To: design
From: engineering manager
Subject: tenor trombone bell section, kick-off

Our customers are orchestral players who already own our large-bore hand slide. They need the rear half of a Bb/F tenor trombone: the bell, the tubing behind it, and a thumb valve that drops the instrument from Bb to F. It is a premium instrument, about 150 a year.

**It must fit**
- Hand slide: tenon tapered 1 in 20 on diameter, 16.2 mm across where it enters, 22 to 26 mm long, with an M21x1 thread behind it. The joint's mouth lies about 290 mm from the plane of the bell rim. The slide's near tube runs on past the rim, its axis at least 20 mm from the rim's edge.
- Case: 750 x 270 mm inside, with a ring for a 216 mm bell rim.
- Bore: 14 mm, as in the hand slide, through the valve and the F tubing.

**It must do**
- Valve: add 0.90 to 1.00 m of air path. 2 to 8 N anywhere on the thumb touch, at most 25 mm of travel, and it returns by itself.
- Tuning by hand: up to 60 mm of extra air path for the whole instrument and 160 mm for the F side alone. Settings hold, and everything opens for cleaning.
- The player oils the valve without tools.
- Airtight at 0.15 bar, in damp breath and sweat.

**It must bear**
- A 60 N thumb on the touch.
- A 50 N knock on the top of the tubing while held by the slide joint, without a lasting bend.
- Mass: at most 1.5 kg, since the left hand carries it.

We are a small brass-instrument workshop. Our tube bender takes parallel tube only, and joining is done by hand with a torch, so joints made early must survive the later ones.

The designer's answer:

**Where a metre of tube can go**

The bell stands on its rim, small end up, and I measure heights from the rim plane. The air comes up from the hand slide, passes the valve, climbs a neckpipe, turns over a bow and comes down the bell. The slide joint is fixed at 290 mm, so the valve sits above it, at 366 mm.

The simplest F tubing is one long hairpin. Of the shortest permitted 0.90 m, about 60 mm lies in the valve and its stubs and 60 mm round the end. That leaves two legs of 390 mm, starting some 28 mm above the valve's centre. The top would be at about 810 mm, and the case is 750 mm. So I fold the tubing between bell and neckpipe: a lower bend, an inner bow, a return bow, a long tuning slide and an upper bend back to the valve. Along the centre line that is 103 + 194 + 72 + 425 + 81 mm, plus 61 mm in two knuckles and the rotor: 0.94 m. The top stays at 640 mm, set by the main bow.

The fold costs tight bends. Loop and neckpipe are 15 x 0.5 mm tube, bore 14. The two tightest bows and the knuckles have a 19.5 mm centre-line radius, 1.3 tube diameters. They must be annealed, bent filled and balled out round afterwards. The loop's right leg also runs close to the neckpipe: one ferrule clears it by 0.65 mm.

The neckpipe stands 111 mm from the bell axis. A hand slide on that line would have its axis 3 mm from the rim's edge, and its tube would hit the bell. I lean the receiver 4 degrees outward, which puts the axis 27 mm clear at the rim.

**Bell and main bow**

Spinning the whole bell from one disc would take a blank of about 350 mm drawn down to a 21 mm neck, which is hopeless. I split it 57 mm above the rim. The stem is a wrapped and brazed pattern, spun down on a mandrel; the flare is spun from a disc, and its edge is rolled over a 3 mm wire. Both are 0.6 mm C260 brass. The bell has about 0.095 m² of sheet, so it weighs 0.48 kg. A 0.8 mm wall would add 160 g and take the whole past 1.5 kg.

The bore must grow from 14 mm at the neckpipe to 19.8 mm at the bell. A parallel bow would put most of that into one step. I taper the bow from 15 to 18 mm inside. The bender can't take tapered tube, so the bow is two pressed halves brazed along the middle. Small steps remain: 14 to 15 mm at the neckpipe, 18 to 19 mm after the bow and 19 to 19.8 mm at the bell.

**Two tuning slides**

A slide lengthens the air path by twice its pull, so the brief asks for 30 and 80 mm. The main legs sit 61.5 mm deep when closed and keep 31.5 mm at full pull; the F legs sit 166.5 mm deep and keep 86.5 mm. Legs and outer tubes are drawn nickel silver, which wears better than brass. The tubes are honed to 0.05 mm of play. Grease has to seal the fit and friction to hold the setting. Nothing stops a slide from coming out, which is how it is cleaned.

**A valve that seals without a gasket**

A piston would have to shift by more than a bore, over 14 mm, and carry two sets of passages end to end. A rotor switches by turning 90 degrees on the spot, in a casing 27.5 mm long. Two full-depth 14 mm channels and a 1.5 mm web would need a 29.5 mm rotor. I use 27 mm and leave the channels 12.75 mm deep, with a square outer half. Their section is 157 mm² against 154 mm² for the tube.

The brass rotor is 26.97 h5 in a phosphor bronze casing, 27 H5, so the play is 0.030 to 0.048 mm. Its journals have 0.010 to 0.025 mm, so they, and not the body, should carry it. At the worst stack they don't quite: 0.0125 mm of journal shift and 0.005 mm of bearing offset exceed the smallest body gap of 0.015 mm. Every spindle therefore has to be paired with plates that leave it under 0.020 mm, and every valve gauged. The casing is bored, honed and ground to length only after the knuckles are brazed in, because the heat moves it. Both thrust shoulders of the rotor are ground in one holding, which leaves 0.1 mm of end play.

A fluted cap unscrews by hand for oiling. Rubber bumpers stop the arm, and they are trimmed until witness marks under the cap meet. One corner is cut off the spindle's square, so the stop arm goes on only one way.

The knuckles below and above the valve are annealed, and they carry the neckpipe. A 50 N knock on the top acts 290 mm above the lower one, which makes 14,500 N·mm. The bell brace shares the load, but about 130 MPa would remain in the knuckle, enough for a slight set. So a nickel silver strap, 20 x 3 mm, runs past the valve from the receiver to the neckpipe. Over its free 64 mm it has a bending stiffness of 125,000 x 2,000 / 64 = 3.9 million N·mm per radian. The knuckles and their joints bend like 34 mm of plain tube: 110,000 x 600 / 34 = 1.9 million. The strap therefore takes two thirds. Even without the brace's help the lower knuckle keeps only 4,800 N·mm, or 60 MPa on its 80 mm³, and the upper one less. Annealed C260 yields from about 75 MPa.

**The thumb's side**

The lever rocks on a pivot under the bell brace, while the stop arm turns in a plane square to the lever's. A link with a ball joint at each end connects them. The 10 mm arm's quarter turn needs 20.5 degrees of lever, which is 19 mm at the touch's far edge.

The return spring is 1.4 mm stainless wire on an 8.2 mm mean coil, with about 6 working turns counting its legs. Its rate is 190,000 x 1.4⁴ / (64 x 8.2 x 6) = 232 N·mm per radian, or 4 N·mm per degree. Wound 40 degrees at rest, it gives 162 N·mm, rising to 245. At full stroke the wire sees about 1,050 MPa, which only stress-relieved spring wire will take for long.

The lever is 5 mm cold-drawn 304 rod. With 60 N on the touch, 50 mm to the side of the hub and about 40 mm along, it sees roughly 300 MPa, and 360 at the touch's far corner. Annealed 304 would yield, so the braze at the hub must be quick and local. Playing takes up to 7 N plus friction.

**Building it without melting the last joint**

Bends and wire stays are C260. Rotor, bearing plates, cap and the bell and neck ferrules are C360; the receiver, the valve strap, the other ferrules and the thick stays are nickel silver. Three small screws, a washer and the miniature ball rod ends are bought.

Hot joints come first: knuckles into the casing, bow halves, bell seam, lever, hub and touch, the straight wire stay and its foot, and the short stay that ties the loop's first ferrule to the bell brace. Soft solder follows, too cool to melt a braze. Soft joints already made near the flame need a wet cloth or a heat sink, to be proved on the first frame. The work goes in this order:

1. Finish the casing and solder on the front plate.
2. Slip the lock nut over the receiver, where a collar keeps it captive, then add receiver and bell brace.
3. Build the loop, the neckpipe, the valve strap and the F outer tubes with their stays.
4. Join the bell, then the main outer tubes, using each slide as its own jig.
5. Lacquer, with the sliding faces masked.
6. Fit rotor, back plate and cap, then bumpers, arm, lever and link. The link has no lock nuts; thread-locking compound holds it.
7. Grease and insert both slides.

**Against the brief**

- Tenon: met. The taper is 29 mm deep, so a 26 mm tenon wedges 3 mm before it bottoms. The nut is M21x1.
- Joint position and rim clearance: met, 291 mm and 27 mm.
- Case: met, 640 x 235 mm with slides closed; rim 216 mm.
- Bore of 14 mm: met in the tubing with the slides closed, save 1 mm below each F leg, though pulling the F slide exposes more of its 15.05 mm outer tubes; missed in depth in the rotor (12.75 mm), though not in area. Before release, either our players accept that or the rotor grows to 29.5 mm, in a larger, heavier valve. The model has the 27 mm rotor.
- Added air path: met, 0.94 m.
- Thumb: travel met, 19 mm. The force is 3.1 to 7.0 N across the whole touch before friction, so the 8 N and the return are to be measured; winding the spring 10 degrees less would take about 1 N off the heaviest.
- Tuning range: met. Holding the setting is to be tested.
- Oiling without tools: met. The back bearing lies under the cap, the front one beside the stop arm, and the rotor is reached down the neckpipe.
- Cleaning: met. The slides pull out by hand, but taking out the rotor needs a screwdriver and a tap on the spindle.
- Airtight at 0.15 bar: to be tested on each instrument; a leaking valve needs a closer rotor.
- Damp breath and sweat: not shown. Lacquer guards the outside only, so the life of the bare brass bore has to be tested.
- 60 N thumb: not shown. Beside the braze the rod must still yield above 360 MPa, or be thicker; to be tested.
- 50 N knock: shown only in part. From front or back it leaves at most 60 MPa in the annealed knuckles beside the strap, taken as plain tube. The flattening of their bends, the strap's soldered feet at 9,700 N·mm and a knock from the side have to be worked out before release, then tested.
- Mass: met, 1.38 kg.
- Cost: not costed, nor are the hours for 150 a year.

design.py (build123d, millimetres) builds the pieces and their assembly, and ends with product, the parts list, where each made piece names the folder of its shop programs. Its other words: bodies: what moves as one, the first standing still; joins: how the copies of a body hold; joints: a tree, each at 0 in the pose drawn; holds_by: the pair that keeps a setting, or hand, or load; stops: copies that meet at the end of a range; loops: pins that close a linkage; springs: their two ends; order: each copy with the way it comes from, and how far; show: about six seconds of the product at work; comes_out: pulls right out; part_of: the larger machine; yearly: how many are made in a year; spec: the ratings, loads, sizes and flows of such a product; turn: leaves its place by turning; tolerances: datums, sizes and fits that matter, by piece. Part 1 of 2:

FILE: design.py
"""Bell section of a Bb/F tenor trombone with a rotary valve, standing on its rim."""
from math import acos, asin, atan2, cos, degrees, hypot, radians, sin, sqrt, tan

from build123d import *


# Tubing and solder joints
TUBE, WALL = 15, 0.5  # valve, loop and neckpipe: bore 14. The neckpipe is left without a taper
SOLDER, SLIDE_PLAY = 0.1, 0.05  # play on the diameter
EASE, EASE_LENGTH = 0.25, 1  # lead-in at the tip of each slide leg
LAP, MAIN_LAP = 5.5, 9.5  # a tube's depth in a ferrule, which is twice as long
BEAD, MAIN_BEAD, BEAD_GAP = 1.5, 2.5, 0.5  # width of a bead, which stands a fifth as high, and the gap in a pair
TIGHT_R, SHOULDER_R, SWEEP_R = 19.5, 24, 40

# Bell: inside radius and height, from the small end down
BELL_D, BELL_WALL, RIM_WIRE = 216, 0.6, 3
BELL_JOINT = 494
STEM_LENGTH = 430  # along the wall, from the ferrule to the brazed seam with the flare
BELL_BORE = [(9.9, BELL_JOINT - MAIN_LAP), (11.4, 415), (14.1, 325), (17.4, 237), (22.6, 146), (27.6, 99),
             (32.6, 75), (42.5, 51), (54, 36), (68, 23.5), (86, 10.5)]
RIM_SLOPE, RIM_CURL = 27, 290  # degrees
RIM_R = RIM_WIRE / 2 + BELL_WALL
RIM_CENTRE = Vector(BELL_D / 2 - RIM_R, RIM_R)

# Main tuning slide
SPAN = 111  # bell axis to neckpipe axis
LARGE_OUTER, SMALL_OUTER, OUTER_LENGTH = 21, 17, 62.5
LARGE_LEG, SMALL_LEG, LEG_LENGTH = LARGE_OUTER - 2 * WALL, SMALL_OUTER - 2 * WALL, 71
BOW_LARGE, BOW_SMALL, BOW_R, BOW_RISE = 19, 16, 46, 56
MOUTH_Z = BELL_JOINT + OUTER_LENGTH
BOW_JOINT = MOUTH_Z + MAIN_LAP
SLIDE_BRACE, BELL_BRACE, BELL_BRACE_WALL = 9, 10.5, 1
SLIDE_SOCKET, BELL_SOCKET, SOCKET_FLOOR, SOCKET_WALL = 22, 19, 8, 0.7

# Valve: its own z runs along the spindle, toward the stop arm
VALVE_Z = 366
CASING_D, CASING_BORE, CASING_FRONT, CASING_BACK, CASING_EDGE = 30, 27, 14, -13.5, 0.3
PORT_D, PORTS = 15.25, (45, 135, 225, 315)  # each port is counterbored down to where its knuckle starts
KNUCKLE_START, KNUCKLE_BEND = 12, 45
UPPER_CORNER = 21.5  # from the spindle to the corner of the upper knuckle, which points at the F slide
KNUCKLE_OFFSET = KNUCKLE_START * sin(radians(KNUCKLE_BEND)) + TIGHT_R * (1 - cos(radians(KNUCKLE_BEND)))
KNUCKLE_REACH = KNUCKLE_START * cos(radians(KNUCKLE_BEND)) + TIGHT_R * sin(radians(KNUCKLE_BEND)) + LAP
VALVE_X = SPAN - KNUCKLE_OFFSET
PLATE_FACE = 11.5  # inner faces of both bearing plates
SPIGOT_PLAY, SPIGOT_GRIP = 0.03, 0.01  # the front plate is reamed in line after soldering, the back plate is tapped home
FRONT_D, FRONT_FACE, BOSS_D, BOSS_FACE = 32, 17, 9, 18.5
BACK_D, BACK_FACE, BACK_BOSS = 28.5, -15, -18
CAP_D, CAP_LENGTH, CAP_WALL, CAP_PITCH, CAP_THREAD = 33, 7, 1.5, 0.75, 4
CAP_END, CAP_BAND, CAP_FLUTES = 32.4, 2, 64  # fluted like the lock nut, behind a plain band
DOME_D, DOME_HEIGHT, DOME_R, DOME_BORE = 14, 3.5, 2.5, 10
EDGE_R = 0.8  # on the front plate and the cap
ROTOR_PLAY, SPINDLE_PLAY, END_PLAY = 0.03, 0.01, 0.1  # lapped in, the spindle closer than the body; the casing's ends and the rotor's shoulders are ground to hold the end play
JOURNAL_PLAY = 0.03  # the lever's pivot, and the spindle's square
ROTOR_HALF, FRONT_JOURNAL, BACK_JOURNAL, THRUST_D = 11, 7, 6, 10
THRUST_FACE = PLATE_FACE - END_PLAY / 2
SQUARE, KEY_CORNER = 4.5, 1.2  # one corner is cut off the square, so that the stop arm goes on one way only
MARK, INDEX_LENGTH = 0.25, 3  # depth of the V-shaped witness marks under the cap, and length of the one at the back plate's rim
PASSAGE_D, PASSAGE_R, WEB = TUBE - 2 * WALL, 33, 1.5  # open channels, a little shallower than the bore
THROW, ARM_REST, ARM_R, ARM_TIP, ARM_FOOT, ARM_TOP = 90, 225, 10, 6, 18.7, 28
BUMPER_D, BUMPER_LENGTH, BUMPER_R, BUMPER_WALL, PIN_D, PIN_DEPTH = 6.5, 7, 10.5, 2, 3, 4  # the bumpers are stretched over their pins and trimmed until the witness marks meet
ARM_FLANK = degrees(asin((BOSS_D + BUMPER_D) / 2 / BUMPER_R) - asin((BOSS_D - ARM_TIP) / 2 / ARM_R))
BUMPER_ANGLES = (ARM_REST + ARM_FLANK, ARM_REST - THROW - ARM_FLANK)

# F loop and F tuning slide
LOOP_LEFT, LOOP_RIGHT, LOOP_JOINT, LOOP_TOP, F_LEFT = 23, 94.5, 425.5, 497, 25
LOOP_START = VALVE_X - KNUCKLE_REACH
F_SPAN, F_OUTER, F_LENGTH, F_LEG_LENGTH, F_BOW_LEG = 2 * TIGHT_R, 16, 173, 172, 9
F_RIGHT = F_LEFT + F_SPAN
F_Y = -sqrt(F_SPAN**2 - (LOOP_RIGHT - F_RIGHT) ** 2)
F_FOOT = LOOP_JOINT - LAP
F_MOUTH = F_FOOT + F_LENGTH
LINE_WIDTH, LINE_DEPTH = 0.5, 0.15  # the line turned into each F outer tube
POST_LEVELS, POST_FOOT, POST_D, POST_LENGTH, POST_DEPTH = (439, 499.5, 548.5), 9.5, 4.5, 8, 5
FOOT_D, FOOT_LENGTH, FOOT_DEPTH = 8, 2.5, 2  # under the far end of the straight stay
STAY_WIRE, STAY_RISE, STAY_R = 3, 27, 7
STAY_D = 7  # the brace stay, and the waist of the flanged stays
STAY_FOOT, STAY_FLANGE, STAY_WAIST = 10, 1.8, 5  # the stays on the inner bow: diameter and thickness of a foot, and width of the waist
STAY_Z = 492.5  # the bell stay and the neck stay stand between the beads of their ferrules
STAY_DROP = STAY_Z - (LOOP_TOP - SHOULDER_R)  # down to the centres of the inner bow's shoulders

# Tapped holes: diameter, pitch and depth of thread
ARM_TAP, BALL_TAP, LINK_TAP = (3, 0.5, 9), (2.5, 0.45, 5), (2.5, 0.45, 6)
RUN_OUT = 4  # pitches of drilled hole under the thread
WASHER_D, WASHER_BORE, WASHER = 7, 3.2, 0.5  # spans the stop arm's square hole

# Receiver and bell brace. The hand slide's tenon, tapered 1 in 20 with an M21x1 thread
RECEIVER_TILT, RECEIVER_LENGTH, RECEIVER_D, RECEIVER_END, SLEEVE, BARREL = 4, 54, 16.4, 17.4, 9, 24
TENON_D, TENON_DEPTH, TENON_TAPER, COLLAR_D, COLLAR = 16.2, 29, 1 / 20, 19.5, 2  # a tenon of 22 to 26 wedges before it bottoms
NUT_D, NUT_END, NUT_LENGTH, NUT_BAND, NUT_LIP, NUT_THREAD, NUT_PITCH = 24.5, 23, 13, 2, 2, 21, 1
FLUTES, FLUTE_D, FLUTE_DEPTH = 48, 2.5, 0.25  # the nut's straight knurl, cut as fine flutes
BRACE_Z, BRACE_TILT = 325, 2
FLANGE_R, FLANGE_THICK, FLANGE_WIDTH, FLANGE_LENGTH = 14.75, 0.8, 18, 34

# Valve strap, from the receiver to the neckpipe
STRAP_WIDTH, STRAP_THICK, STRAP_FACE, STRAP_SEAT = 20, 3, 10, 4  # face and seat are measured from the neckpipe's axis; the face clears the receiver's beads
STRAP_FEET, STRAP_FOOT = (326, 400.5), 10  # the lower foot stands above the lock nut's travel, the upper one above the neckpipe's lower ferrule

# Thumb lever: its own x is the pivot
SADDLE_X, SADDLE_SLANT, SADDLE_GAP, SADDLE_WIDTH, CHEEK = 62.5, 38, 17, 10, 1.5
SADDLE_START, SADDLE_WEB, PIVOT_OUT, SADDLE_END = 2.5, 9, 14.5, 18.5  # from the brace's axis; a screwdriver on the pivot passes behind the receiver
PIVOT_D, HUB_D, LUG_WIDTH, LUG_THICK = 3, 6, 9, 7
TAPPED_CHEEK, PIVOT_THREAD, PIVOT_PITCH, PIVOT_RELIEF = 6.5, 4, 0.7, 1.6  # the pivot screw holds in one cheek, so that it can't pinch the hub
PIVOT_HEAD, PIVOT_HEAD_HEIGHT, SLOT_WIDTH, SLOT_DEPTH = 6, 2, 1, 1
SADDLE_LENGTH = CHEEK + SADDLE_GAP + TAPPED_CHEEK
SCREW_SEAT = SADDLE_GAP / 2 + TAPPED_CHEEK
HUB_LENGTH = SADDLE_GAP - 0.2
LEVER_D, LEVER_R, LEVER_DROP, LEVER_SLOPE = 5, 10, 7.3, 3
LEVER_PATH = [(62, 44, -5), (30, 44, -5), (0, 16, -LEVER_DROP), (0, -24.5, -LEVER_DROP), (9, -41.5, 5.5), (28.5, -41.5, 5.5)]
PADDLE_X, PADDLE_LENGTH, PADDLE_WIDTH, PADDLE_R, PADDLE_THICK, PAD_THICK, PAD_MARGIN = 50, 32, 18, 4, 1.5, 1.5, 1
SPRING_WIRE, SPRING_TURNS, SPRING_PITCH, SPRING_PRELOAD = 1.4, 5, 1.45, 40  # degrees that it is wound tighter than free, as fitted
SPRING_START, SPRING_LEG, SPRING_HOOK, SPRING_TAIL, SPRING_BEND = 4.3, 19.5, 6, 8.5, 2.8
COIL_R = LEVER_DROP - (LEVER_D + SPRING_WIRE) / 2
BALL_D, BALL_LENGTH, EYE_D, EYE_WIDTH, EYE_NECK, EYE_STUD, LINK_D = 5, 6, 7, 2.6, 6, 5, 4


def waist(tube_d):
    """Radius between the beads of the ferrule that takes this tube."""
    return (tube_d + SOLDER) / 2 + WALL


def frame(origin, z, x):
    return Plane(origin, x_dir=x, z_dir=z).location


def point(place, x=0, y=0, z=0):
    return (place * Pos(x, y, z)).position


def way(place, x=0, y=0, z=0):
    return point(place, x, y, z) - place.position


def knuckle_path(bend):
    back = TIGHT_R * tan(radians(bend / 2))
    corner = Vector(KNUCKLE_START + back, 0)
    return [Vector(KNUCKLE_START - 2, 0), corner, corner + Vector(back + LAP, 0).rotate(Axis.Z, bend)]


def bell_curve():
    """The line of the mandrel, from the ferrule to where the rim starts."""
    rim = RIM_CENTRE + Vector(0, -RIM_R).rotate(Axis.Z, -RIM_SLOPE)
    return Edge.make_spline([*BELL_BORE, rim], [Vector(0, -1), Vector(1, 0).rotate(Axis.Z, -RIM_SLOPE)])


def u_path(span, height):
    return [(0, 0, 0), (0, 0, height), (span, 0, height), (span, 0, 0)]


# The valve's ports, and the upper branch of the loop
VALVE = frame((VALVE_X, 0, VALVE_Z), (0, -1, 0), (1, 0, 0))
KNUCKLES = [VALVE * Rot(0, 0, a) * Rot(180 * (a > 180), 0, 0) for a in PORTS]
CORNER = point(KNUCKLES[1], UPPER_CORNER)
SLANT = Vector(F_LEFT - CORNER.X, F_Y)
UPPER_START = TIGHT_R * tan(radians(way(KNUCKLES[1], x=1).get_angle(SLANT) / 2)) + LAP
UPPER = frame(CORNER + SLANT.normalized() * UPPER_START, (0, 0, 1), SLANT)

# Centre lines of the bent pieces, corner by corner
KNUCKLE_PATH, INLET_PATH = knuckle_path(KNUCKLE_BEND), knuckle_path(KNUCKLE_BEND - RECEIVER_TILT)
UPPER_KNUCKLE_PATH = [KNUCKLE_PATH[0], Vector(UPPER_CORNER, 0), (KNUCKLES[1].inverse() * UPPER).position]
LOWER_RUN, UPPER_RUN = LOOP_LEFT - LOOP_START, SLANT.length - UPPER_START
LOWER_PATH = [(0, 0, 0), (LOWER_RUN, 0, 0), (LOWER_RUN, 0, LOOP_JOINT - VALVE_Z + KNUCKLE_OFFSET)]
UPPER_PATH = [(0, 0, 0), (UPPER_RUN, 0, 0), (UPPER_RUN, 0, LOOP_JOINT - CORNER.Z)]
INNER_PATH = u_path(LOOP_RIGHT - LOOP_LEFT, LOOP_TOP - LOOP_JOINT)
RETURN_PATH, F_BOW_PATH = u_path(F_SPAN, LAP + TIGHT_R), u_path(F_SPAN, F_BOW_LEG + TIGHT_R)
STAY_REACH = F_SPAN - F_OUTER - SOLDER - POST_LENGTH + POST_DEPTH
BENT_STAY_PATH = [(0, 0, 0), (STAY_WIRE / 2 - STAY_REACH, 0, 0), (STAY_WIRE / 2 - STAY_REACH, 0, STAY_RISE)]

# Where the groups stand
ARM = VALVE * Rot(0, 0, ARM_REST)
RECEIVER = Pos(point(KNUCKLES[3], *INLET_PATH[-1])) * Rot(0, -RECEIVER_TILT, 0) * Pos(0, 0, LAP - RECEIVER_LENGTH)
BRACE = Pos(0, 0, BRACE_Z) * Rot(0, -BRACE_TILT, 0)
ACROSS, BACK_ACROSS = frame((0, 0, 0), (1, 0, 0), (0, 0, 1)), frame((0, 0, 0), (-1, 0, 0), (0, 0, 1))
BRACE_LEAN = RECEIVER_TILT - BRACE_TILT
RECEIVER_FOOT = (BRACE.inverse() * RECEIVER).position
BRACE_FROM = FLANGE_R + FLANGE_THICK + SOLDER / 2
BRACE_TO = RECEIVER_FOOT.X + RECEIVER_FOOT.Z * tan(radians(BRACE_LEAN)) - (RECEIVER_D + SOLDER) / 2
NUT_SLIDE = -RECEIVER_FOOT.Z - (BELL_BRACE + SOLDER) / 2 - SOCKET_WALL - COLLAR - NUT_LIP + NUT_END / 2 * tan(radians(BRACE_LEAN)) - 0.1
SLIDE_FROM, SLIDE_TO = waist(LARGE_LEG) + SOLDER / 2, SPAN - waist(SMALL_LEG) - SOLDER / 2
BELL_STAY_FROM, NECK_STAY_FROM = waist(LARGE_OUTER) + SOLDER / 2, SPAN - waist(SMALL_OUTER) - SOLDER / 2
BELL_STAY_REACH, NECK_STAY_REACH = LOOP_LEFT - BELL_STAY_FROM, NECK_STAY_FROM - LOOP_RIGHT
BRACE_STAY_FROM = VALVE_Z - KNUCKLE_OFFSET - waist(TUBE) - SOLDER / 2
BRACE_STAY_TO = BRACE_Z + LOOP_START * tan(radians(BRACE_TILT)) + (BELL_BRACE + SOLDER) / 2
F_STAY_FROM, F_STAY_TO = F_Y + (F_OUTER + SOLDER) / 2, -(TUBE + SOLDER) / 2
SADDLE = BRACE * Pos(SADDLE_X, 0, 0) * Rot(-90 - SADDLE_SLANT, 0, 0)
LEVER = SADDLE * Pos((LUG_THICK - HUB_LENGTH) / 2, 0, PIVOT_OUT) * Rot(90 + SADDLE_SLANT + LEVER_SLOPE, 0, 0)
PADDLE = LEVER * Pos(PADDLE_X, LEVER_PATH[0][1], LEVER_PATH[0][2] + LEVER_D / 2)
LEVER_BALL = LEVER * Pos(LEVER_PATH[-1]) * ACROSS * Pos(0, 0, BALL_LENGTH / 2)
ARM_BALL = ARM * Pos(ARM_R, 0, ARM_TOP + BALL_LENGTH / 2)
LINK = ARM_BALL.position - LEVER_BALL.position
LINK_LENGTH = round(LINK.length - 2 * EYE_NECK, 1)
ROD_ENDS = [frame(ball.position, toward, way(ball, z=1).cross(toward)) for ball, toward in ((LEVER_BALL, LINK), (ARM_BALL, -LINK))]

# The spring's tail lies against the edge of the saddle's web
WEB_EDGE = (PIVOT_OUT - SADDLE_WEB, SADDLE_WIDTH / 2)
SPRING_WRAP = 360 * SPRING_TURNS + 270 - SADDLE_SLANT - LEVER_SLOPE + degrees(atan2(*WEB_EDGE[::-1]) - acos((COIL_R + SPRING_WIRE / 2) / hypot(*WEB_EDGE)))
COIL_LENGTH = SPRING_PITCH * SPRING_WRAP / 360
HOOK_X = -(LEVER_D + SPRING_WIRE) / 2 - 0.5
SPRING_PATH = [(HOOK_X, -SPRING_LEG, -COIL_R - SPRING_HOOK), (HOOK_X, -SPRING_LEG, -COIL_R), (SPRING_START, -SPRING_LEG, -COIL_R), (SPRING_START, 0, -COIL_R)]
TAIL = Pos(SPRING_START + COIL_LENGTH, 0, 0) * Rot(SPRING_WRAP, 0, 0) * Pos(0, 0, -COIL_R)

# The lever's swing is what carries the link over the valve's throw
PRESSED = (LEVER.inverse() * VALVE * Rot(0, 0, ARM_REST - THROW) * Pos(ARM_R, 0, ARM_TOP + BALL_LENGTH / 2)).position
CRANK = (LEVER.inverse() * LEVER_BALL).position
SWING = degrees(atan2(PRESSED.Z, -PRESSED.Y) - atan2(CRANK.Z, -CRANK.Y) - acos(
    ((PRESSED - Vector(CRANK.X, 0, 0)).length ** 2 + CRANK.Y**2 + CRANK.Z**2 - LINK.length**2) / (2 * hypot(PRESSED.Y, PRESSED.Z) * hypot(CRANK.Y, CRANK.Z))))


# Features

def boss(d, z0, z1, mode=Mode.ADD):
    with Locations((0, 0, (z0 + z1) / 2)):
        Cylinder(d / 2, abs(z1 - z0), mode=mode)


def bore(d, z0, z1):
    boss(d, z0, z1, Mode.SUBTRACT)


def tapped(place, d, pitch, depth):
    with Locations(place):
        bore(d, -depth, 0)
        bore(d - pitch, -depth - RUN_OUT * pitch, 0)


def taper(d0, d1, z0, z1, mode=Mode.ADD):
    with Locations((0, 0, (z0 + z1) / 2)):
        Cone(d0 / 2, d1 / 2, z1 - z0, mode=mode)


def bead(d, z, width):
    with BuildSketch(Plane.XZ) as section:
        with BuildLine():
            arc = SagittaArc((d / 2, z), (d / 2, z + width), -width / 5)
            Line(arc @ 1, arc @ 0)
        make_face()
    revolve(section.sketch, Axis.Z)


def cope(radius, z, side, lean=0, twist=0):
    """A seat for a tube that crosses the piece's axis at z, below it (side -1) or above it (1)."""
    with Locations(Pos(0, 0, z) * Rot(0, lean, twist) * Pos(0, 0, side * (radius + SOLDER / 2))):
        Cylinder(radius + SOLDER / 2, 40, rotation=(0, 90, 0), mode=Mode.SUBTRACT)


def flutes(d, count, z0, z1):
    with PolarLocations((d + FLUTE_D) / 2 - FLUTE_DEPTH, count):
        bore(FLUTE_D, z0, z1)


def mark(z, start, end, angle=0):
    """A witness mark in the face at z, from one radius to another."""
    with Locations(Rot(0, 0, angle) * Pos((start + end) / 2, 0, z)):
        Box(end - start, sqrt(2) * MARK, sqrt(2) * MARK, rotation=(45, 0, 0), mode=Mode.SUBTRACT)


def keyed_square(play=0):
    with BuildSketch(mode=Mode.PRIVATE) as key:
        Rectangle(SQUARE - play, SQUARE - play)
        chamfer(key.vertices().sort_by(Axis((0, 0, 0), (1, 1, 0)))[0], KEY_CORNER)
    return key.sketch


# Families of pieces

def tube(d, length, wall=WALL):
    with BuildPart() as part:
        boss(d, 0, length)
        if wall:
            bore(d - 2 * wall, 0, length)
    return part.part


def outer_tube(d, length):
    """Honed to take its leg."""
    return tube(d, length, WALL - SLIDE_PLAY / 2)


def slide_leg(d, length):
    with BuildPart() as part:
        taper(d - 2 * EASE, d, 0, EASE_LENGTH)
        boss(d, EASE_LENGTH, length)
        bore(d - 2 * WALL, 0, length)
    return part.part


def bent(corners, radius, d=TUBE, wall=WALL):
    corners = [Vector(c) for c in corners]
    with BuildPart() as part:
        with BuildLine():
            end = corners[0]
            for a, b, c in zip(corners, corners[1:], corners[2:]):
                into, out = (b - a).normalized(), (c - b).normalized()
                back = radius * tan(radians(into.get_angle(out) / 2))
                if (b - into * back - end).length > 0.001:
                    Line(end, b - into * back)
                end = TangentArc(b - into * back, b + out * back, tangent=into) @ 1
            Line(end, corners[-1])
        with BuildSketch(Plane(corners[0], z_dir=corners[1] - corners[0])):
            Circle(d / 2)
            if wall:
                Circle(d / 2 - wall, mode=Mode.SUBTRACT)
        sweep()
    return part.part


def ferrule(lower, upper, lap=MAIN_LAP, width=MAIN_BEAD):
    d = 2 * waist(max(lower, upper))
    with BuildPart() as part:
        boss(d, 0, 2 * lap)
        bead(d, 0, width)
        bead(d, 2 * lap - width, width)
        bore(lower + SOLDER, 0, lap)
        bore(upper + SOLDER, lap, 2 * lap)
    return part.part


def ring(tube_d):
    with BuildPart() as part:
        boss(2 * waist(tube_d), 0, MAIN_BEAD)
        bead(2 * waist(tube_d), 0, MAIN_BEAD)
        bore(tube_d + SOLDER, 0, MAIN_BEAD)
    return part.part


def socket(brace, length, seat, lean=0):
    d = brace + SOLDER + 2 * SOCKET_WALL
    with BuildPart() as part:
        boss(d, -d / 2, length)
        for z in (length - BEAD, length - 2 * BEAD - BEAD_GAP):
            bead(d, z, BEAD)
        bore(brace + SOLDER, SOCKET_FLOOR, length)
        cope(seat, 0, -1, lean)
    return part.part

def stay(d, length, seat, far_seat=None, lean=0, twist=0, waisted=False):
    """Without a far seat it lands on a shoulder of the inner bow, and its length runs to the axis of that bow's leg."""
    with BuildPart() as part:
        boss(d, -d / 2, length + d / 2)
        if waisted:
            with BuildSketch(Plane.XZ), Locations(((STAY_D + d) / 2, STAY_FLANGE + STAY_WAIST / 2)):
                SlotOverall(d, STAY_WAIST)
            revolve(axis=Axis.Z, mode=Mode.SUBTRACT)
        cope(seat, 0, -1, lean)
        if far_seat:
            cope(far_seat, length, 1, twist=twist)
        else:
            with Locations((-STAY_DROP, 0, length + SHOULDER_R)):
                Torus(SHOULDER_R, (TUBE + SOLDER) / 2, rotation=(90, 0, 0), mode=Mode.SUBTRACT)
    return part.part


def post(foot, length, depth):
    with BuildPart() as part:
        boss(foot, -2, 0.6)
        taper(foot - 2, POST_D, 0.6, 2)
        boss(POST_D, 2, length)
        if length > 2 + BEAD:
            bead(POST_D, length - BEAD, BEAD)
        bore(STAY_WIRE + SOLDER, length - depth, length)
        cope(F_OUTER / 2, 0, -1)
    return part.part


def rounded_plate(length, width, radius, thick):
    with BuildPart() as part:
        with BuildSketch():
            RectangleRounded(length, width, radius)
        extrude(amount=thick)
    return part.part



def bell_wall(start, end, wall):
    """The inside (wall 0) or outside of the bell, between two lengths along it."""
    curve = bell_curve()
    places = [(start + (end - start) * k / 30) / curve.length for k in range(31)]
    return Spline(*[curve @ u + (curve % u).rotate(Axis.Z, 90) * wall for u in places], tangents=[curve % places[0], curve % places[-1]])

def make_bell_stem():
    """Wrapped from a flat pattern."""
    with BuildPart() as part:
        with BuildSketch(Plane.XZ):
            with BuildLine():
                sides = [bell_wall(0, STEM_LENGTH, wall) for wall in (0, BELL_WALL)]
                necks = [PolarLine(side @ 0, MAIN_LAP, 90) for side in sides]
                for inside, outside in (sides, necks):
                    Line(inside @ 1, outside @ 1)
            make_face()
        revolve(axis=Axis.Z)
    return part.part


def make_bell_flare(lip=None):
    """With a lip: as spun, before the edge is rolled over the wire."""
    with BuildPart() as part:
        with BuildSketch(Plane.XZ):
            with BuildLine():
                ends = []
                for wall in (0, BELL_WALL):
                    side = bell_wall(STEM_LENGTH, bell_curve().length, wall)
                    rim = PolarLine(side @ 1, lip, -RIM_SLOPE) if lip else JernArc(side @ 1, side % 1, RIM_R - wall, RIM_CURL)
                    ends.append((side @ 0, rim @ 1))
                for inside, outside in zip(*ends):
                    Line(inside, outside)
            make_face()
        revolve(axis=Axis.Z)
    return part.part


def make_rim_wire():
    with BuildPart() as part:
        Torus(RIM_CENTRE.X, RIM_WIRE / 2)
    return part.part


def make_bell_flange():
    with BuildPart() as outline:
        with BuildSketch(Plane.YZ):
            Ellipse(FLANGE_WIDTH / 2, FLANGE_LENGTH / 2)
        extrude(amount=2 * FLANGE_R)
    seat = Cylinder(FLANGE_R, 2 * FLANGE_LENGTH, rotation=(0, 0, 180)).faces().filter_by(GeomType.CYLINDER)[0]
    with BuildPart() as part:
        thicken(seat & outline.part, FLANGE_THICK)
    return part.part


# Main tuning slide

def bow_body(wall=0, leg=MAIN_LAP - 0.2):
    """The tapered bow as a solid, less a wall."""
    steps = 20
    with BuildPart() as part:
        with BuildLine(mode=Mode.PRIVATE) as path:
            FilletPolyline((SPAN, 0), (SPAN, BOW_RISE), (0, BOW_RISE), (0, 0), radius=BOW_R)
        for u in (k / steps for k in range(steps + 1)):
            with BuildSketch(Plane(path.wire() @ u, x_dir=(path.wire() % u).cross(Vector(0, 0, 1)), z_dir=path.wire() % u)):
                Circle((BOW_SMALL + (BOW_LARGE - BOW_SMALL) * u) / 2 - wall)
        loft()
        for end in part.faces().filter_by(GeomType.PLANE):
            extrude(end, leg, dir=(0, -1, 0))
    return part.part


def bow_half(keep):
    """A seamed bow, since the bender takes no tapered tube: the halves are brazed with brass-coloured spelter and balled out round"""
    with BuildPart() as part:
        add(bow_body())
        add(bow_body(WALL, MAIN_LAP + 1), mode=Mode.SUBTRACT)
        split(bisect_by=Plane.XY, keep=keep)
    return part.part


def make_bow_front(): return bow_half(Keep.TOP)
def make_bow_back(): return bow_half(Keep.BOTTOM)
def make_bell_ferrule(): return ferrule(LARGE_OUTER, LARGE_OUTER)
def make_neck_ferrule(): return ferrule(TUBE, SMALL_OUTER)
def make_large_slide_ferrule(): return ferrule(LARGE_LEG, BOW_LARGE)
def make_small_slide_ferrule(): return ferrule(SMALL_LEG, BOW_SMALL)
def make_large_outer_tube(): return outer_tube(LARGE_OUTER, OUTER_LENGTH)
def make_small_outer_tube(): return outer_tube(SMALL_OUTER, OUTER_LENGTH)
def make_large_leg(): return slide_leg(LARGE_LEG, LEG_LENGTH)
def make_small_leg(): return slide_leg(SMALL_LEG, LEG_LENGTH)
def make_large_ring(): return ring(LARGE_OUTER)
def make_small_ring(): return ring(SMALL_OUTER)
def make_large_socket(): return socket(SLIDE_BRACE, SLIDE_SOCKET, waist(LARGE_LEG))
def make_small_socket(): return socket(SLIDE_BRACE, SLIDE_SOCKET, waist(SMALL_LEG))
def make_slide_brace(): return tube(SLIDE_BRACE, round(SLIDE_TO - SLIDE_FROM - 2 * SOCKET_FLOOR - 1))
def make_neckpipe(): return tube(TUBE, BELL_JOINT - VALVE_Z - KNUCKLE_REACH)


# F loop and its tuning slide

def make_ferrule(): return ferrule(TUBE, TUBE, LAP, BEAD)
def make_lower_bend(): return bent(LOWER_PATH, SWEEP_R)
def make_inner_bow(): return bent(INNER_PATH, SHOULDER_R)
def make_return_bow(): return bent(RETURN_PATH, TIGHT_R)
def make_upper_bend(): return bent(UPPER_PATH, SHOULDER_R)
def make_f_bow(): return bent(F_BOW_PATH, TIGHT_R)
def make_f_leg(): return slide_leg(TUBE, F_LEG_LENGTH)
def make_f_ring(): return ring(F_OUTER)
def make_bent_stay(): return bent(BENT_STAY_PATH, STAY_R, STAY_WIRE, 0)
def make_straight_stay(): return tube(STAY_WIRE, STAY_REACH - FOOT_LENGTH + FOOT_DEPTH, 0)
def make_post(): return post(POST_FOOT, POST_LENGTH, POST_DEPTH)
def make_stay_foot(): return post(FOOT_D, FOOT_LENGTH, FOOT_DEPTH)
def make_bell_stay(): return stay(STAY_FOOT, BELL_STAY_REACH, waist(LARGE_OUTER), waisted=True)
def make_neck_stay(): return stay(STAY_FOOT, NECK_STAY_REACH, waist(SMALL_OUTER))
def make_brace_stay(): return stay(STAY_D, BRACE_STAY_FROM - BRACE_STAY_TO, BELL_BRACE / 2, waist(TUBE), -BRACE_TILT)
def make_f_stay(): return stay(STAY_FOOT, F_STAY_TO - F_STAY_FROM, F_OUTER / 2, TUBE / 2, twist=90, waisted=True)


def make_f_outer_tube():
    with BuildPart() as part:
        add(outer_tube(F_OUTER, F_LENGTH))
        bore(TUBE + SOLDER, 0, LAP)
        with BuildSketch(Plane.XZ), Locations((F_OUTER / 2, BEAD)):
            Rectangle(2 * LINE_DEPTH, LINE_WIDTH)
        revolve(axis=Axis.Z, mode=Mode.SUBTRACT)
    return part.part


# Receiver and bell brace

def make_bell_socket(): return socket(BELL_BRACE, BELL_SOCKET, FLANGE_R + FLANGE_THICK)
def make_receiver_socket(): return socket(BELL_BRACE, BELL_SOCKET, RECEIVER_D / 2, BRACE_LEAN)
def make_bell_brace(): return tube(BELL_BRACE, round(BRACE_TO - BRACE_FROM - 2 * SOCKET_FLOOR - 1), BELL_BRACE_WALL)


def make_receiver():
    with BuildPart() as part:
        boss(COLLAR_D, 0, COLLAR)
        taper(RECEIVER_END, RECEIVER_D, COLLAR, RECEIVER_LENGTH - BARREL)
        boss(RECEIVER_D, RECEIVER_LENGTH - BARREL, RECEIVER_LENGTH)
        for z in (RECEIVER_LENGTH - SLEEVE, RECEIVER_LENGTH - BEAD):
            bead(RECEIVER_D, z, BEAD)
        bore(TUBE - 2 * WALL, 0, RECEIVER_LENGTH)
        bore(TUBE + SOLDER, RECEIVER_LENGTH - LAP, RECEIVER_LENGTH)
        taper(TENON_D, TENON_D - TENON_TAPER * TENON_DEPTH, 0, TENON_DEPTH, Mode.SUBTRACT)  # takes the hand slide's tenon
    return part.part


def make_valve_strap():
    """Carries a knock past the valve's annealed knuckles. Drawn from the neckpipe's axis, at its height above the rim."""
    lower, upper = STRAP_FEET
    top = upper + STRAP_FOOT
    with BuildPart() as part:
        with Locations((STRAP_FACE + STRAP_THICK / 2, 0, (lower + top) / 2)):
            Box(STRAP_THICK, STRAP_WIDTH, top - lower)
        chamfer(part.edges().group_by(Axis.X)[-1], 0.5)
        with Locations(*[((STRAP_SEAT + STRAP_FACE) / 2, 0, z + STRAP_FOOT / 2) for z in STRAP_FEET]):
            Box(STRAP_FACE - STRAP_SEAT, STRAP_WIDTH, STRAP_FOOT)
        bore(TUBE + SOLDER, upper, top)
        with Locations(Pos(-SPAN, 0, 0) * RECEIVER):
            bore(RECEIVER_D + SOLDER, 0, RECEIVER_LENGTH)
    return part.part


def make_lock_nut(fluted=True):
    with BuildPart() as part:
        boss(NUT_D, NUT_BAND, NUT_LENGTH - NUT_BAND)
        chamfer(part.edges().filter_by(GeomType.CIRCLE), (NUT_D - NUT_END) / 2)
        boss(NUT_END, 0, NUT_LENGTH)
        chamfer(part.edges().group_by(Axis.Z)[-1], 0.5)
        bore(RECEIVER_END + 0.2, 0, NUT_LENGTH)
        bore(NUT_THREAD, 0, NUT_LENGTH - NUT_LIP)  # M21x1, for the hand slide
        if fluted:
            flutes(NUT_D, FLUTES, 0, NUT_LENGTH)
    return part.part


# Valve

def knuckle(path):
    with BuildPart() as part:
        add(bent(path, TIGHT_R))
        split(bisect_by=Plane.YZ.offset(KNUCKLE_START))
        bore(CASING_BORE + 2 * SOLDER, -TUBE, TUBE)
    return part.part


def make_knuckle(): return knuckle(KNUCKLE_PATH)
def make_upper_knuckle(): return knuckle(UPPER_KNUCKLE_PATH)
def make_inlet_knuckle(): return knuckle(INLET_PATH)
def make_stop_pin(): return tube(PIN_D, PIN_DEPTH + BUMPER_LENGTH, 0)
def make_bumper(): return tube(BUMPER_D, BUMPER_LENGTH, BUMPER_WALL)


def make_casing():
    with BuildPart() as part:
        boss(CASING_D, CASING_BACK, CASING_FRONT)
        bore(CASING_BORE, CASING_BACK, CASING_FRONT)
        chamfer(part.edges().filter_by(GeomType.CIRCLE), CASING_EDGE)
        with PolarLocations(CASING_D / 2, len(PORTS), PORTS[0]):
            Cylinder(PASSAGE_D / 2, CASING_D / 2, rotation=(0, 90, 0), mode=Mode.SUBTRACT)
            Cylinder(PORT_D / 2, CASING_D - 2 * KNUCKLE_START, rotation=(0, 90, 0), mode=Mode.SUBTRACT)
        mark(CASING_BACK, CASING_BORE / 2, CASING_D / 2)
    return part.part


def make_front_plate():
    with BuildPart() as part:
        boss(FRONT_D, CASING_FRONT, FRONT_FACE)
        fillet(part.edges().group_by(Axis.Z)[-1], EDGE_R)
        boss(CASING_BORE - SPIGOT_PLAY, PLATE_FACE, CASING_FRONT)
        boss(BOSS_D, FRONT_FACE, BOSS_FACE)
        bore(FRONT_JOURNAL, PLATE_FACE, BOSS_FACE)
        for angle in BUMPER_ANGLES:
            with PolarLocations(BUMPER_R, 1, angle):
                bore(PIN_D + SOLDER / 2, FRONT_FACE - PIN_DEPTH, FRONT_FACE)
    return part.part


def make_back_plate():
    with BuildPart() as part:
        boss(CASING_BORE + SPIGOT_GRIP, CASING_BACK, -PLATE_FACE)
        boss(BACK_D, BACK_FACE, CASING_BACK)
        boss(BOSS_D, BACK_BOSS, BACK_FACE)
        bore(BACK_JOURNAL, BACK_BOSS, -PLATE_FACE)
        mark(BACK_FACE, BACK_D / 2 - INDEX_LENGTH, BACK_D / 2)  # set to the casing's mark
        for angle in (0, -THROW):  # the spindle's mark meets these in Bb and in F
            mark(BACK_BOSS, 0, BOSS_D / 2, angle)
    return part.part


def make_cap(fluted=True):
    """Its floor, at z = 0, clamps the back plate."""
    mouth = CAP_LENGTH - CAP_WALL
    with BuildPart() as part:
        boss(CAP_D, -CAP_WALL, mouth - CAP_BAND)
        fillet(part.edges().group_by(Axis.Z)[0], EDGE_R)
        boss(CAP_END, 0, mouth)
        chamfer(part.edges().group_by(Axis.Z)[-1], CASING_EDGE)
        boss(DOME_D, -CAP_WALL - DOME_HEIGHT, -CAP_WALL)
        fillet(part.edges().group_by(Axis.Z)[0], DOME_R)
        bore(CASING_D, 0, mouth)
        bore(DOME_BORE, -DOME_HEIGHT, 0)
        if fluted:
            flutes(CAP_D, CAP_FLUTES, -CAP_WALL, mouth)
    return part.part


def make_rotor():
    top = ARM_TOP - 0.2
    with BuildPart() as part:
        boss(CASING_BORE - ROTOR_PLAY, -ROTOR_HALF, ROTOR_HALF)
        boss(THRUST_D, -THRUST_FACE, THRUST_FACE)
        boss(BACK_JOURNAL - SPINDLE_PLAY, BACK_BOSS, 0)
        boss(FRONT_JOURNAL - SPINDLE_PLAY, 0, ARM_FOOT)
        with BuildSketch(Plane.XY.offset(ARM_FOOT)):
            add(keyed_square(JOURNAL_PLAY))
        extrude(amount=top - ARM_FOOT)
        with PolarLocations(WEB / 2 + PASSAGE_D / 2 + PASSAGE_R, 2):
            Torus(PASSAGE_R, PASSAGE_D / 2, mode=Mode.SUBTRACT)
            Cylinder(PASSAGE_R, PASSAGE_D, mode=Mode.SUBTRACT)
        tapped(Pos(0, 0, top), *ARM_TAP)
        mark(BACK_BOSS, 2 * MARK, BACK_JOURNAL / 2)
    return part.part


def make_stop_arm():
    with BuildPart() as part:
        with BuildSketch(Plane.XY.offset(ARM_FOOT)):
            slant = degrees(acos((BOSS_D - ARM_TIP) / 2 / ARM_R))
            hub, tip = (Vector(d / 2, 0).rotate(Axis.Z, slant) for d in (BOSS_D, ARM_TIP))
            Polygon((hub.X, -hub.Y), (ARM_R + tip.X, -tip.Y), (ARM_R + tip.X, tip.Y), (hub.X, hub.Y), align=None)
            Circle(BOSS_D / 2)
            with Locations((ARM_R, 0)):
                Circle(ARM_TIP / 2)
            add(keyed_square(), rotation=-ARM_REST, mode=Mode.SUBTRACT)
        extrude(amount=ARM_TOP - ARM_FOOT)
        tapped(Pos(ARM_R, 0, ARM_TOP), *BALL_TAP)
    return part.part


# Thumb lever and link

def make_saddle():
    with BuildPart() as part:
        with BuildSketch(Plane.XY.offset(SADDLE_START)), Locations((SCREW_SEAT - SADDLE_LENGTH / 2, 0)):
            Rectangle(SADDLE_LENGTH, SADDLE_WIDTH)
        extrude(amount=SADDLE_END - SADDLE_START)
        with BuildSketch(Plane.XY.offset(SADDLE_WEB)):
            Rectangle(SADDLE_GAP, SADDLE_WIDTH)
        extrude(amount=SADDLE_END, mode=Mode.SUBTRACT)
        cope(BELL_BRACE / 2, (BELL_BRACE + SOLDER) / 2, -1)
        with Locations(Pos(0, 0, PIVOT_OUT) * ACROSS):
            Hole(PIVOT_D / 2)
            bore(PIVOT_THREAD, 0, SCREW_SEAT)
    return part.part


def make_pivot_screw(rod=PIVOT_D - JOURNAL_PLAY, slotted=True):
    """A hinge rod, threaded M4 under its head, which bears at z = 0."""
    with BuildPart() as part:
        boss(PIVOT_HEAD, 0, PIVOT_HEAD_HEIGHT)
        boss(PIVOT_THREAD, PIVOT_PITCH - TAPPED_CHEEK, -PIVOT_RELIEF)
        taper(rod, PIVOT_THREAD, 0.2 - TAPPED_CHEEK, PIVOT_PITCH - TAPPED_CHEEK)
        boss(rod, -SADDLE_LENGTH, 0)
        circles = part.edges().filter_by(GeomType.CIRCLE).group_by(Axis.Z)
        chamfer([*circles[0], *circles[-1]], 0.4)
        if slotted:
            with Locations((0, 0, PIVOT_HEAD_HEIGHT)):
                Box(PIVOT_HEAD, SLOT_WIDTH, 2 * SLOT_DEPTH, mode=Mode.SUBTRACT)
    return part.part


def make_hub():
    with BuildPart() as part:
        with BuildSketch():
            Circle(LUG_WIDTH / 2)
            Rectangle(LEVER_DROP, LUG_WIDTH, align=(Align.MAX, Align.CENTER))
        extrude(amount=LUG_THICK / 2, both=True)
        boss(HUB_D, 0, HUB_LENGTH - LUG_THICK / 2)
        bore(PIVOT_D, -LUG_THICK, HUB_LENGTH)
        with Locations((-LEVER_DROP, 0, 0)):  # the lever is brazed into a half-round seat
            Cylinder((LEVER_D + SOLDER) / 2, LUG_WIDTH, rotation=(90, 0, 0), mode=Mode.SUBTRACT)
    return part.part

def make_lever():
    with BuildPart() as part:
        add(bent(LEVER_PATH, LEVER_R, LEVER_D, 0))
        tapped(Pos(LEVER_PATH[-1]) * ACROSS, *BALL_TAP)
    return part.part


def make_paddle(): return rounded_plate(PADDLE_LENGTH, PADDLE_WIDTH, PADDLE_R, PADDLE_THICK)
def make_thumb_pad(): return rounded_plate(PADDLE_LENGTH - 2 * PAD_MARGIN, PADDLE_WIDTH - 2 * PAD_MARGIN, PADDLE_R - PAD_MARGIN, PAD_THICK)


def make_spring():
    with BuildPart() as part:
        with Locations(Pos(SPRING_START, 0, 0) * ACROSS):
            boss(2 * COIL_R + SPRING_WIRE + 0.02, -SPRING_WIRE / 2 - 0.01, COIL_LENGTH + SPRING_WIRE / 2 + 0.01)
            bore(2 * COIL_R - SPRING_WIRE - 0.02, -SPRING_WIRE, COIL_LENGTH + SPRING_WIRE)
        add(bent(SPRING_PATH, SPRING_BEND, SPRING_WIRE, 0))
        with Locations(TAIL * Rot(-90, 0, 0)):
            boss(SPRING_WIRE, 0, SPRING_TAIL)
    return part.part

def make_link():
    with BuildPart() as part:
        boss(LINK_D, 0, LINK_LENGTH)
        tapped(Rot(180, 0, 0), *LINK_TAP)
        tapped(Pos(0, 0, LINK_LENGTH), *LINK_TAP)
    return part.part


# Bought parts

def make_rod_end():
    with BuildPart() as part:
        Cylinder(EYE_D / 2, EYE_WIDTH, rotation=(90, 0, 0))
        taper(EYE_WIDTH - 0.2, LINK_D, BALL_D / 2, EYE_NECK)
        boss(LINK_TAP[0], EYE_NECK, EYE_NECK + EYE_STUD)
        Sphere(BALL_D / 2 + 0.02, mode=Mode.SUBTRACT)
    return part.part


def make_rod_end_ball():
    with BuildPart() as part:
        Sphere(BALL_D / 2)
        boss(BALL_TAP[0] + 1, -BALL_LENGTH / 2, BALL_LENGTH / 2)
        bore(BALL_TAP[0] + 0.05, -BALL_LENGTH / 2, BALL_LENGTH / 2)
    return part.part


def pan_screw(d, length, head, height):
    with BuildPart() as part:
        boss(head, 0, height)
        fillet(part.edges().group_by(Axis.Z)[-1], height / 2)
        with BuildSketch(Plane.XY.offset(height)):
            Rectangle(head / 2, d / 5)
            Rectangle(d / 5, head / 2)
        extrude(amount=-height / 2, mode=Mode.SUBTRACT)
        boss(d, -length, 0)
    return part.part


if __name__ == "__main__":
    small_ferrule, f_outer, f_leg, f_ring, f_post, bent_stay = make_ferrule(), make_f_outer_tube(), make_f_leg(), make_f_ring(), make_post(), make_bent_stay()
    valve_knuckle, stop_pin, bumper, rod_end, ball, link_screw = make_knuckle(), make_stop_pin(), make_bumper(), make_rod_end(), make_rod_end_ball(), pan_screw(2.5, 10, 5, 2.1)
    slide = Pos(0, 0, BOW_JOINT)
    bow = slide * Pos(0, 0, MAIN_LAP) * Rot(90, 0, 0)
    f_tubes = [Pos(x, F_Y, 0) for x in (F_LEFT, F_RIGHT)]
    f_legs = [p * Pos(0, 0, F_MOUTH) for p in f_tubes]
    posts = [Pos(F_RIGHT - (F_OUTER + SOLDER) / 2, F_Y, z) for z in POST_LEVELS]
    stays = [p * Pos(POST_DEPTH - POST_LENGTH, 0, 0) for p in posts]
    bumpers = [VALVE * Rot(0, 0, a) * Pos(BUMPER_R, 0, FRONT_FACE) for a in BUMPER_ANGLES]
    assembly = Compound(children=[
        Location() * make_bell_stem(),  # Bell stem-1
        Location() * make_bell_flare(),  # Bell flare-1
        Pos(0, 0, RIM_R) * make_rim_wire(),  # Rim wire-1
        BRACE * make_bell_flange(),  # Bell flange-1
        Pos(0, 0, BELL_JOINT - MAIN_LAP) * make_bell_ferrule(),  # Bell ferrule-1
        Pos(0, 0, BELL_JOINT) * make_large_outer_tube(),  # Large outer tube-1
        Pos(0, 0, MOUTH_Z - MAIN_BEAD) * make_large_ring(),  # Large ring-1
        Pos(SPAN, 0, VALVE_Z + KNUCKLE_REACH) * make_neckpipe(),  # Neckpipe-1
        Pos(SPAN, 0, BELL_JOINT - MAIN_LAP) * make_neck_ferrule(),  # Neck ferrule-1
        Pos(SPAN, 0, BELL_JOINT) * make_small_outer_tube(),  # Small outer tube-1
        Pos(SPAN, 0, MOUTH_Z - MAIN_BEAD) * make_small_ring(),  # Small ring-1
        bow * make_bow_front(),  # Bow front-1
        bow * make_bow_back(),  # Bow back-1
        slide * Pos(0, 0, -MAIN_LAP) * make_large_slide_ferrule(),  # Large slide ferrule-1
        slide * Pos(SPAN, 0, -MAIN_LAP) * make_small_slide_ferrule(),  # Small slide ferrule-1
        slide * Pos(0, 0, -LEG_LENGTH) * make_large_leg(),  # Large leg-1
        slide * Pos(SPAN, 0, -LEG_LENGTH) * make_small_leg(),  # Small leg-1
        slide * Pos(SLIDE_FROM, 0, 0) * ACROSS * make_large_socket(),  # Large socket-1
        slide * Pos(SLIDE_TO, 0, 0) * BACK_ACROSS * make_small_socket(),  # Small socket-1
        slide * Pos(SLIDE_FROM + SOCKET_FLOOR, 0, 0) * ACROSS * make_slide_brace(),  # Slide brace-1
        Pos(LOOP_START - LAP, 0, VALVE_Z - KNUCKLE_OFFSET) * ACROSS * small_ferrule,  # Ferrule-1
        UPPER * Pos(-LAP, 0, 0) * ACROSS * small_ferrule,  # Ferrule-2
        Pos(SPAN, 0, VALVE_Z + KNUCKLE_REACH - LAP) * small_ferrule,  # Ferrule-3
        *[Pos(x, 0, F_FOOT) * small_ferrule for x in (LOOP_LEFT, LOOP_RIGHT)],  # Ferrule
        *[p * small_ferrule for p in f_legs],  # Ferrule
        Pos(LOOP_START, 0, VALVE_Z - KNUCKLE_OFFSET) * make_lower_bend(),  # Lower bend-1
        UPPER * make_upper_bend(),  # Upper bend-1
        Pos(LOOP_LEFT, 0, LOOP_JOINT) * make_inner_bow(),  # Inner bow-1
        frame((LOOP_RIGHT, 0, LOOP_JOINT), (0, 0, -1), (F_RIGHT - LOOP_RIGHT, F_Y, 0)) * make_return_bow(),  # Return bow-1
        *[p * Pos(0, 0, F_FOOT) * f_outer for p in f_tubes],  # F outer tube
        *[p * Pos(0, 0, F_MOUTH - MAIN_BEAD) * f_ring for p in f_tubes],  # F ring
        *[p * Pos(0, 0, LAP - F_LEG_LENGTH) * f_leg for p in f_legs],  # F leg
        f_legs[0] * Pos(0, 0, LAP) * make_f_bow(),  # F bow-1
        *[p * BACK_ACROSS * f_post for p in posts],  # Post
        *[p * bent_stay for p in stays[::2]],  # Bent stay
        stays[1] * BACK_ACROSS * make_straight_stay(),  # Straight stay-1
        Pos(F_LEFT + (F_OUTER + SOLDER) / 2, F_Y, POST_LEVELS[1]) * ACROSS * make_stay_foot(),  # Stay foot-1
        Pos(BELL_STAY_FROM, 0, STAY_Z) * ACROSS * make_bell_stay(),  # Bell stay-1
        Pos(NECK_STAY_FROM, 0, STAY_Z) * BACK_ACROSS * make_neck_stay(),  # Neck stay-1
        Pos(LOOP_START, 0, BRACE_STAY_TO) * make_brace_stay(),  # Brace stay-1
        frame((F_RIGHT, F_STAY_FROM, LOOP_TOP), (0, 1, 0), (0, 0, 1)) * make_f_stay(),  # F stay-1
        BRACE * Pos(BRACE_FROM, 0, 0) * ACROSS * make_bell_socket(),  # Bell socket-1
        BRACE * Pos(BRACE_TO, 0, 0) * BACK_ACROSS * make_receiver_socket(),  # Receiver socket-1
        BRACE * Pos(BRACE_FROM + SOCKET_FLOOR, 0, 0) * ACROSS * make_bell_brace(),  # Bell brace-1
        RECEIVER * make_receiver(),  # Receiver-1
        Pos(SPAN, 0, 0) * make_valve_strap(),  # Valve strap-1
        RECEIVER * Pos(0, 0, COLLAR + NUT_LIP - NUT_LENGTH) * make_lock_nut(),  # Lock nut-1
        VALVE * make_casing(),  # Casing-1
        *[p * valve_knuckle for p in KNUCKLES[::2]],  # Knuckle
        KNUCKLES[1] * make_upper_knuckle(),  # Upper knuckle-1
        KNUCKLES[3] * make_inlet_knuckle(),  # Inlet knuckle-1
        VALVE * make_front_plate(),  # Front plate-1
        VALVE * make_back_plate(),  # Back plate-1
        VALVE * Pos(0, 0, BACK_FACE) * make_cap(),  # Cap-1
        VALVE * make_rotor(),  # Rotor-1
        ARM * make_stop_arm(),  # Stop arm-1
        VALVE * Pos(0, 0, ARM_TOP) * tube(WASHER_D, WASHER, (WASHER_D - WASHER_BORE) / 2),  # Arm washer-1
        VALVE * Pos(0, 0, ARM_TOP + WASHER) * pan_screw(3, 8, 5.6, 2.4),  # Arm screw-1
        *[p * Pos(0, 0, -PIN_DEPTH) * stop_pin for p in bumpers],  # Stop pin
        *[p * bumper for p in bumpers],  # Bumper
        SADDLE * make_saddle(),  # Saddle-1
        SADDLE * Pos(SCREW_SEAT, 0, PIVOT_OUT) * ACROSS * make_pivot_screw(),  # Pivot screw-1
        LEVER * ACROSS * make_hub(),  # Hub-1
        LEVER * make_lever(),  # Lever-1
        PADDLE * make_paddle(),  # Paddle-1
        PADDLE * Pos(0, 0, PADDLE_THICK) * make_thumb_pad(),  # Thumb pad-1
        LEVER * make_spring(),  # Spring-1
        ROD_ENDS[0] * Pos(0, 0, (LINK.length - LINK_LENGTH) / 2) * make_link(),  # Link-1
        *[p * rod_end for p in ROD_ENDS],  # Rod end
        *[p * ball for p in (LEVER_BALL, ARM_BALL)],  # Rod end ball
        *[p * Pos(0, 0, BALL_LENGTH / 2) * link_screw for p in (LEVER_BALL, ARM_BALL)],  # Link screw
    ])


def made(material, finish, *names, **more):
    return {n: {"folder": n.lower().replace(" ", "_"), "material": material, "finish": finish, **more} for n in names}


def copies(*names):
    return [n if n[-1].isdigit() else n + "-1" for n in names]


def joined(kind, *chains):
    """Each piece of a chain is joined to the next."""
    return [[*copies(a, b), kind] for chain in chains for a, b in zip(chain, chain[1:])]


def put(names, side=None, travel=40):
    step = {"put": [n if n[0] == "@" else copies(n)[0] for n in names.split(", ")]}
    return step | {"from": side, "travel": travel} if side else step


def group(name, *steps):
    return {"group": name, "steps": list(steps)}


def thread(male, d, pitch, z0, z1):
    return [{"male": male, "d": d, "pitch": pitch, "from": [0, 0, z0], "to": [0, 0, z1]}]


def fit(d, z, size, **more):
    return {"at": [0, 0, z], "d": d, "size": size, **more}


UP, DOWN, LEFT, RIGHT, FRONT, BACK = (0, 0, 1), (0, 0, -1), (-1, 0, 0), (1, 0, 0), (0, -1, 0), (0, 1, 0)
TO_BELL, TO_SLIDE, PIVOT = way(BRACE, x=-1), way(RECEIVER, z=-1), way(LEVER, x=-1)
AIR_IN, AIR_OUT = [round(c, 1) for c in point(RECEIVER, z=5)], (0, 0, BELL_BORE[5][1])  # from the receiver's mouth to the bell's throat
KNUCKLE_NAMES = "Knuckle-1", "Upper knuckle", "Knuckle-2", "Inlet knuckle"
ROD_END = {"bought": "miniature ball rod end, bore 2.5, stud M2.5", "material": "stainless steel 304", "finish": "stainless steel"}

product = {
    "name": "Tenor trombone bell section with rotary F valve",
    "yearly": 150,
    "part_of": "trombone",
    "pieces": {
        **made("brass C260", "bronze", "Bell flare", set=True),
        **made("brass C260", "bronze", "Bell stem", "Bow front", "Bow back"),
        **made("brass C260", "brass", "Rim wire", "Neckpipe", "Lower bend", "Upper bend", "Inner bow", "Return bow", "F bow", "Knuckle", "Upper knuckle", "Inlet knuckle",
               "Slide brace", "Bell brace", "Bent stay", "Straight stay"),
        **made("brass C360", "brass", "Bell ferrule", "Neck ferrule", "Large ring", "Small ring", "F ring", "Lock nut", "Front plate", "Back plate", "Rotor", "Stop arm"),
        **made("brass C360", "brass", "Saddle", threads=[{"male": False, "d": PIVOT_THREAD, "pitch": PIVOT_PITCH, "from": [SCREW_SEAT, 0, PIVOT_OUT], "to": [SADDLE_GAP / 2, 0, PIVOT_OUT]}]),
        **made("brass C360", "brass", "Cap", threads=thread(False, CASING_D, CAP_PITCH, CAP_LENGTH - CAP_WALL, CAP_WALL)),
        **made("phosphor bronze", "phosphor bronze", "Casing", threads=thread(True, CASING_D, CAP_PITCH, CASING_BACK, CASING_BACK + CAP_THREAD)),
        **made("nickel silver", "nickel silver", "Large outer tube", "Small outer tube", "Large leg", "Small leg", "Large slide ferrule", "Small slide ferrule",
               "Large socket", "Small socket", "Ferrule", "F outer tube", "F leg", "Post", "Bell stay", "Neck stay", "Brace stay", "Bell flange", "Bell socket",
               "Receiver socket", "Receiver", "Stop pin", "Hub", "Paddle", "Link", "F stay", "Stay foot", "Valve strap"),
        **made("stainless steel 304", "stainless steel", "Lever"),  # cold-drawn rod, which stays hard where it is brazed
        **made("stainless steel 303", "stainless steel", "Pivot screw", threads=thread(True, PIVOT_THREAD, PIVOT_PITCH, -TAPPED_CHEEK + 0.2, -PIVOT_RELIEF)),
        **made("stainless spring steel 301", "stainless steel", "Spring"),
        **made("rubber NBR", "#8f1d10 rubber", "Bumper"),
        **made("rubber NBR", "#2c2a70 rubber", "Thumb pad"),
        "Arm screw": {"bought": "ISO7045 M3x8", "finish": "stainless steel"},
        "Arm washer": {"bought": "ISO7089 M3", "finish": "stainless steel"},
        "Link screw": {"bought": "ISO7045 M2.5x10", "finish": "stainless steel"},
        "Rod end": {**ROD_END, "grams": 1, "threads": thread(True, *LINK_TAP[:2], EYE_NECK, EYE_NECK + EYE_STUD)},
        "Rod end ball": {**ROD_END, "grams": 0.3},
    },
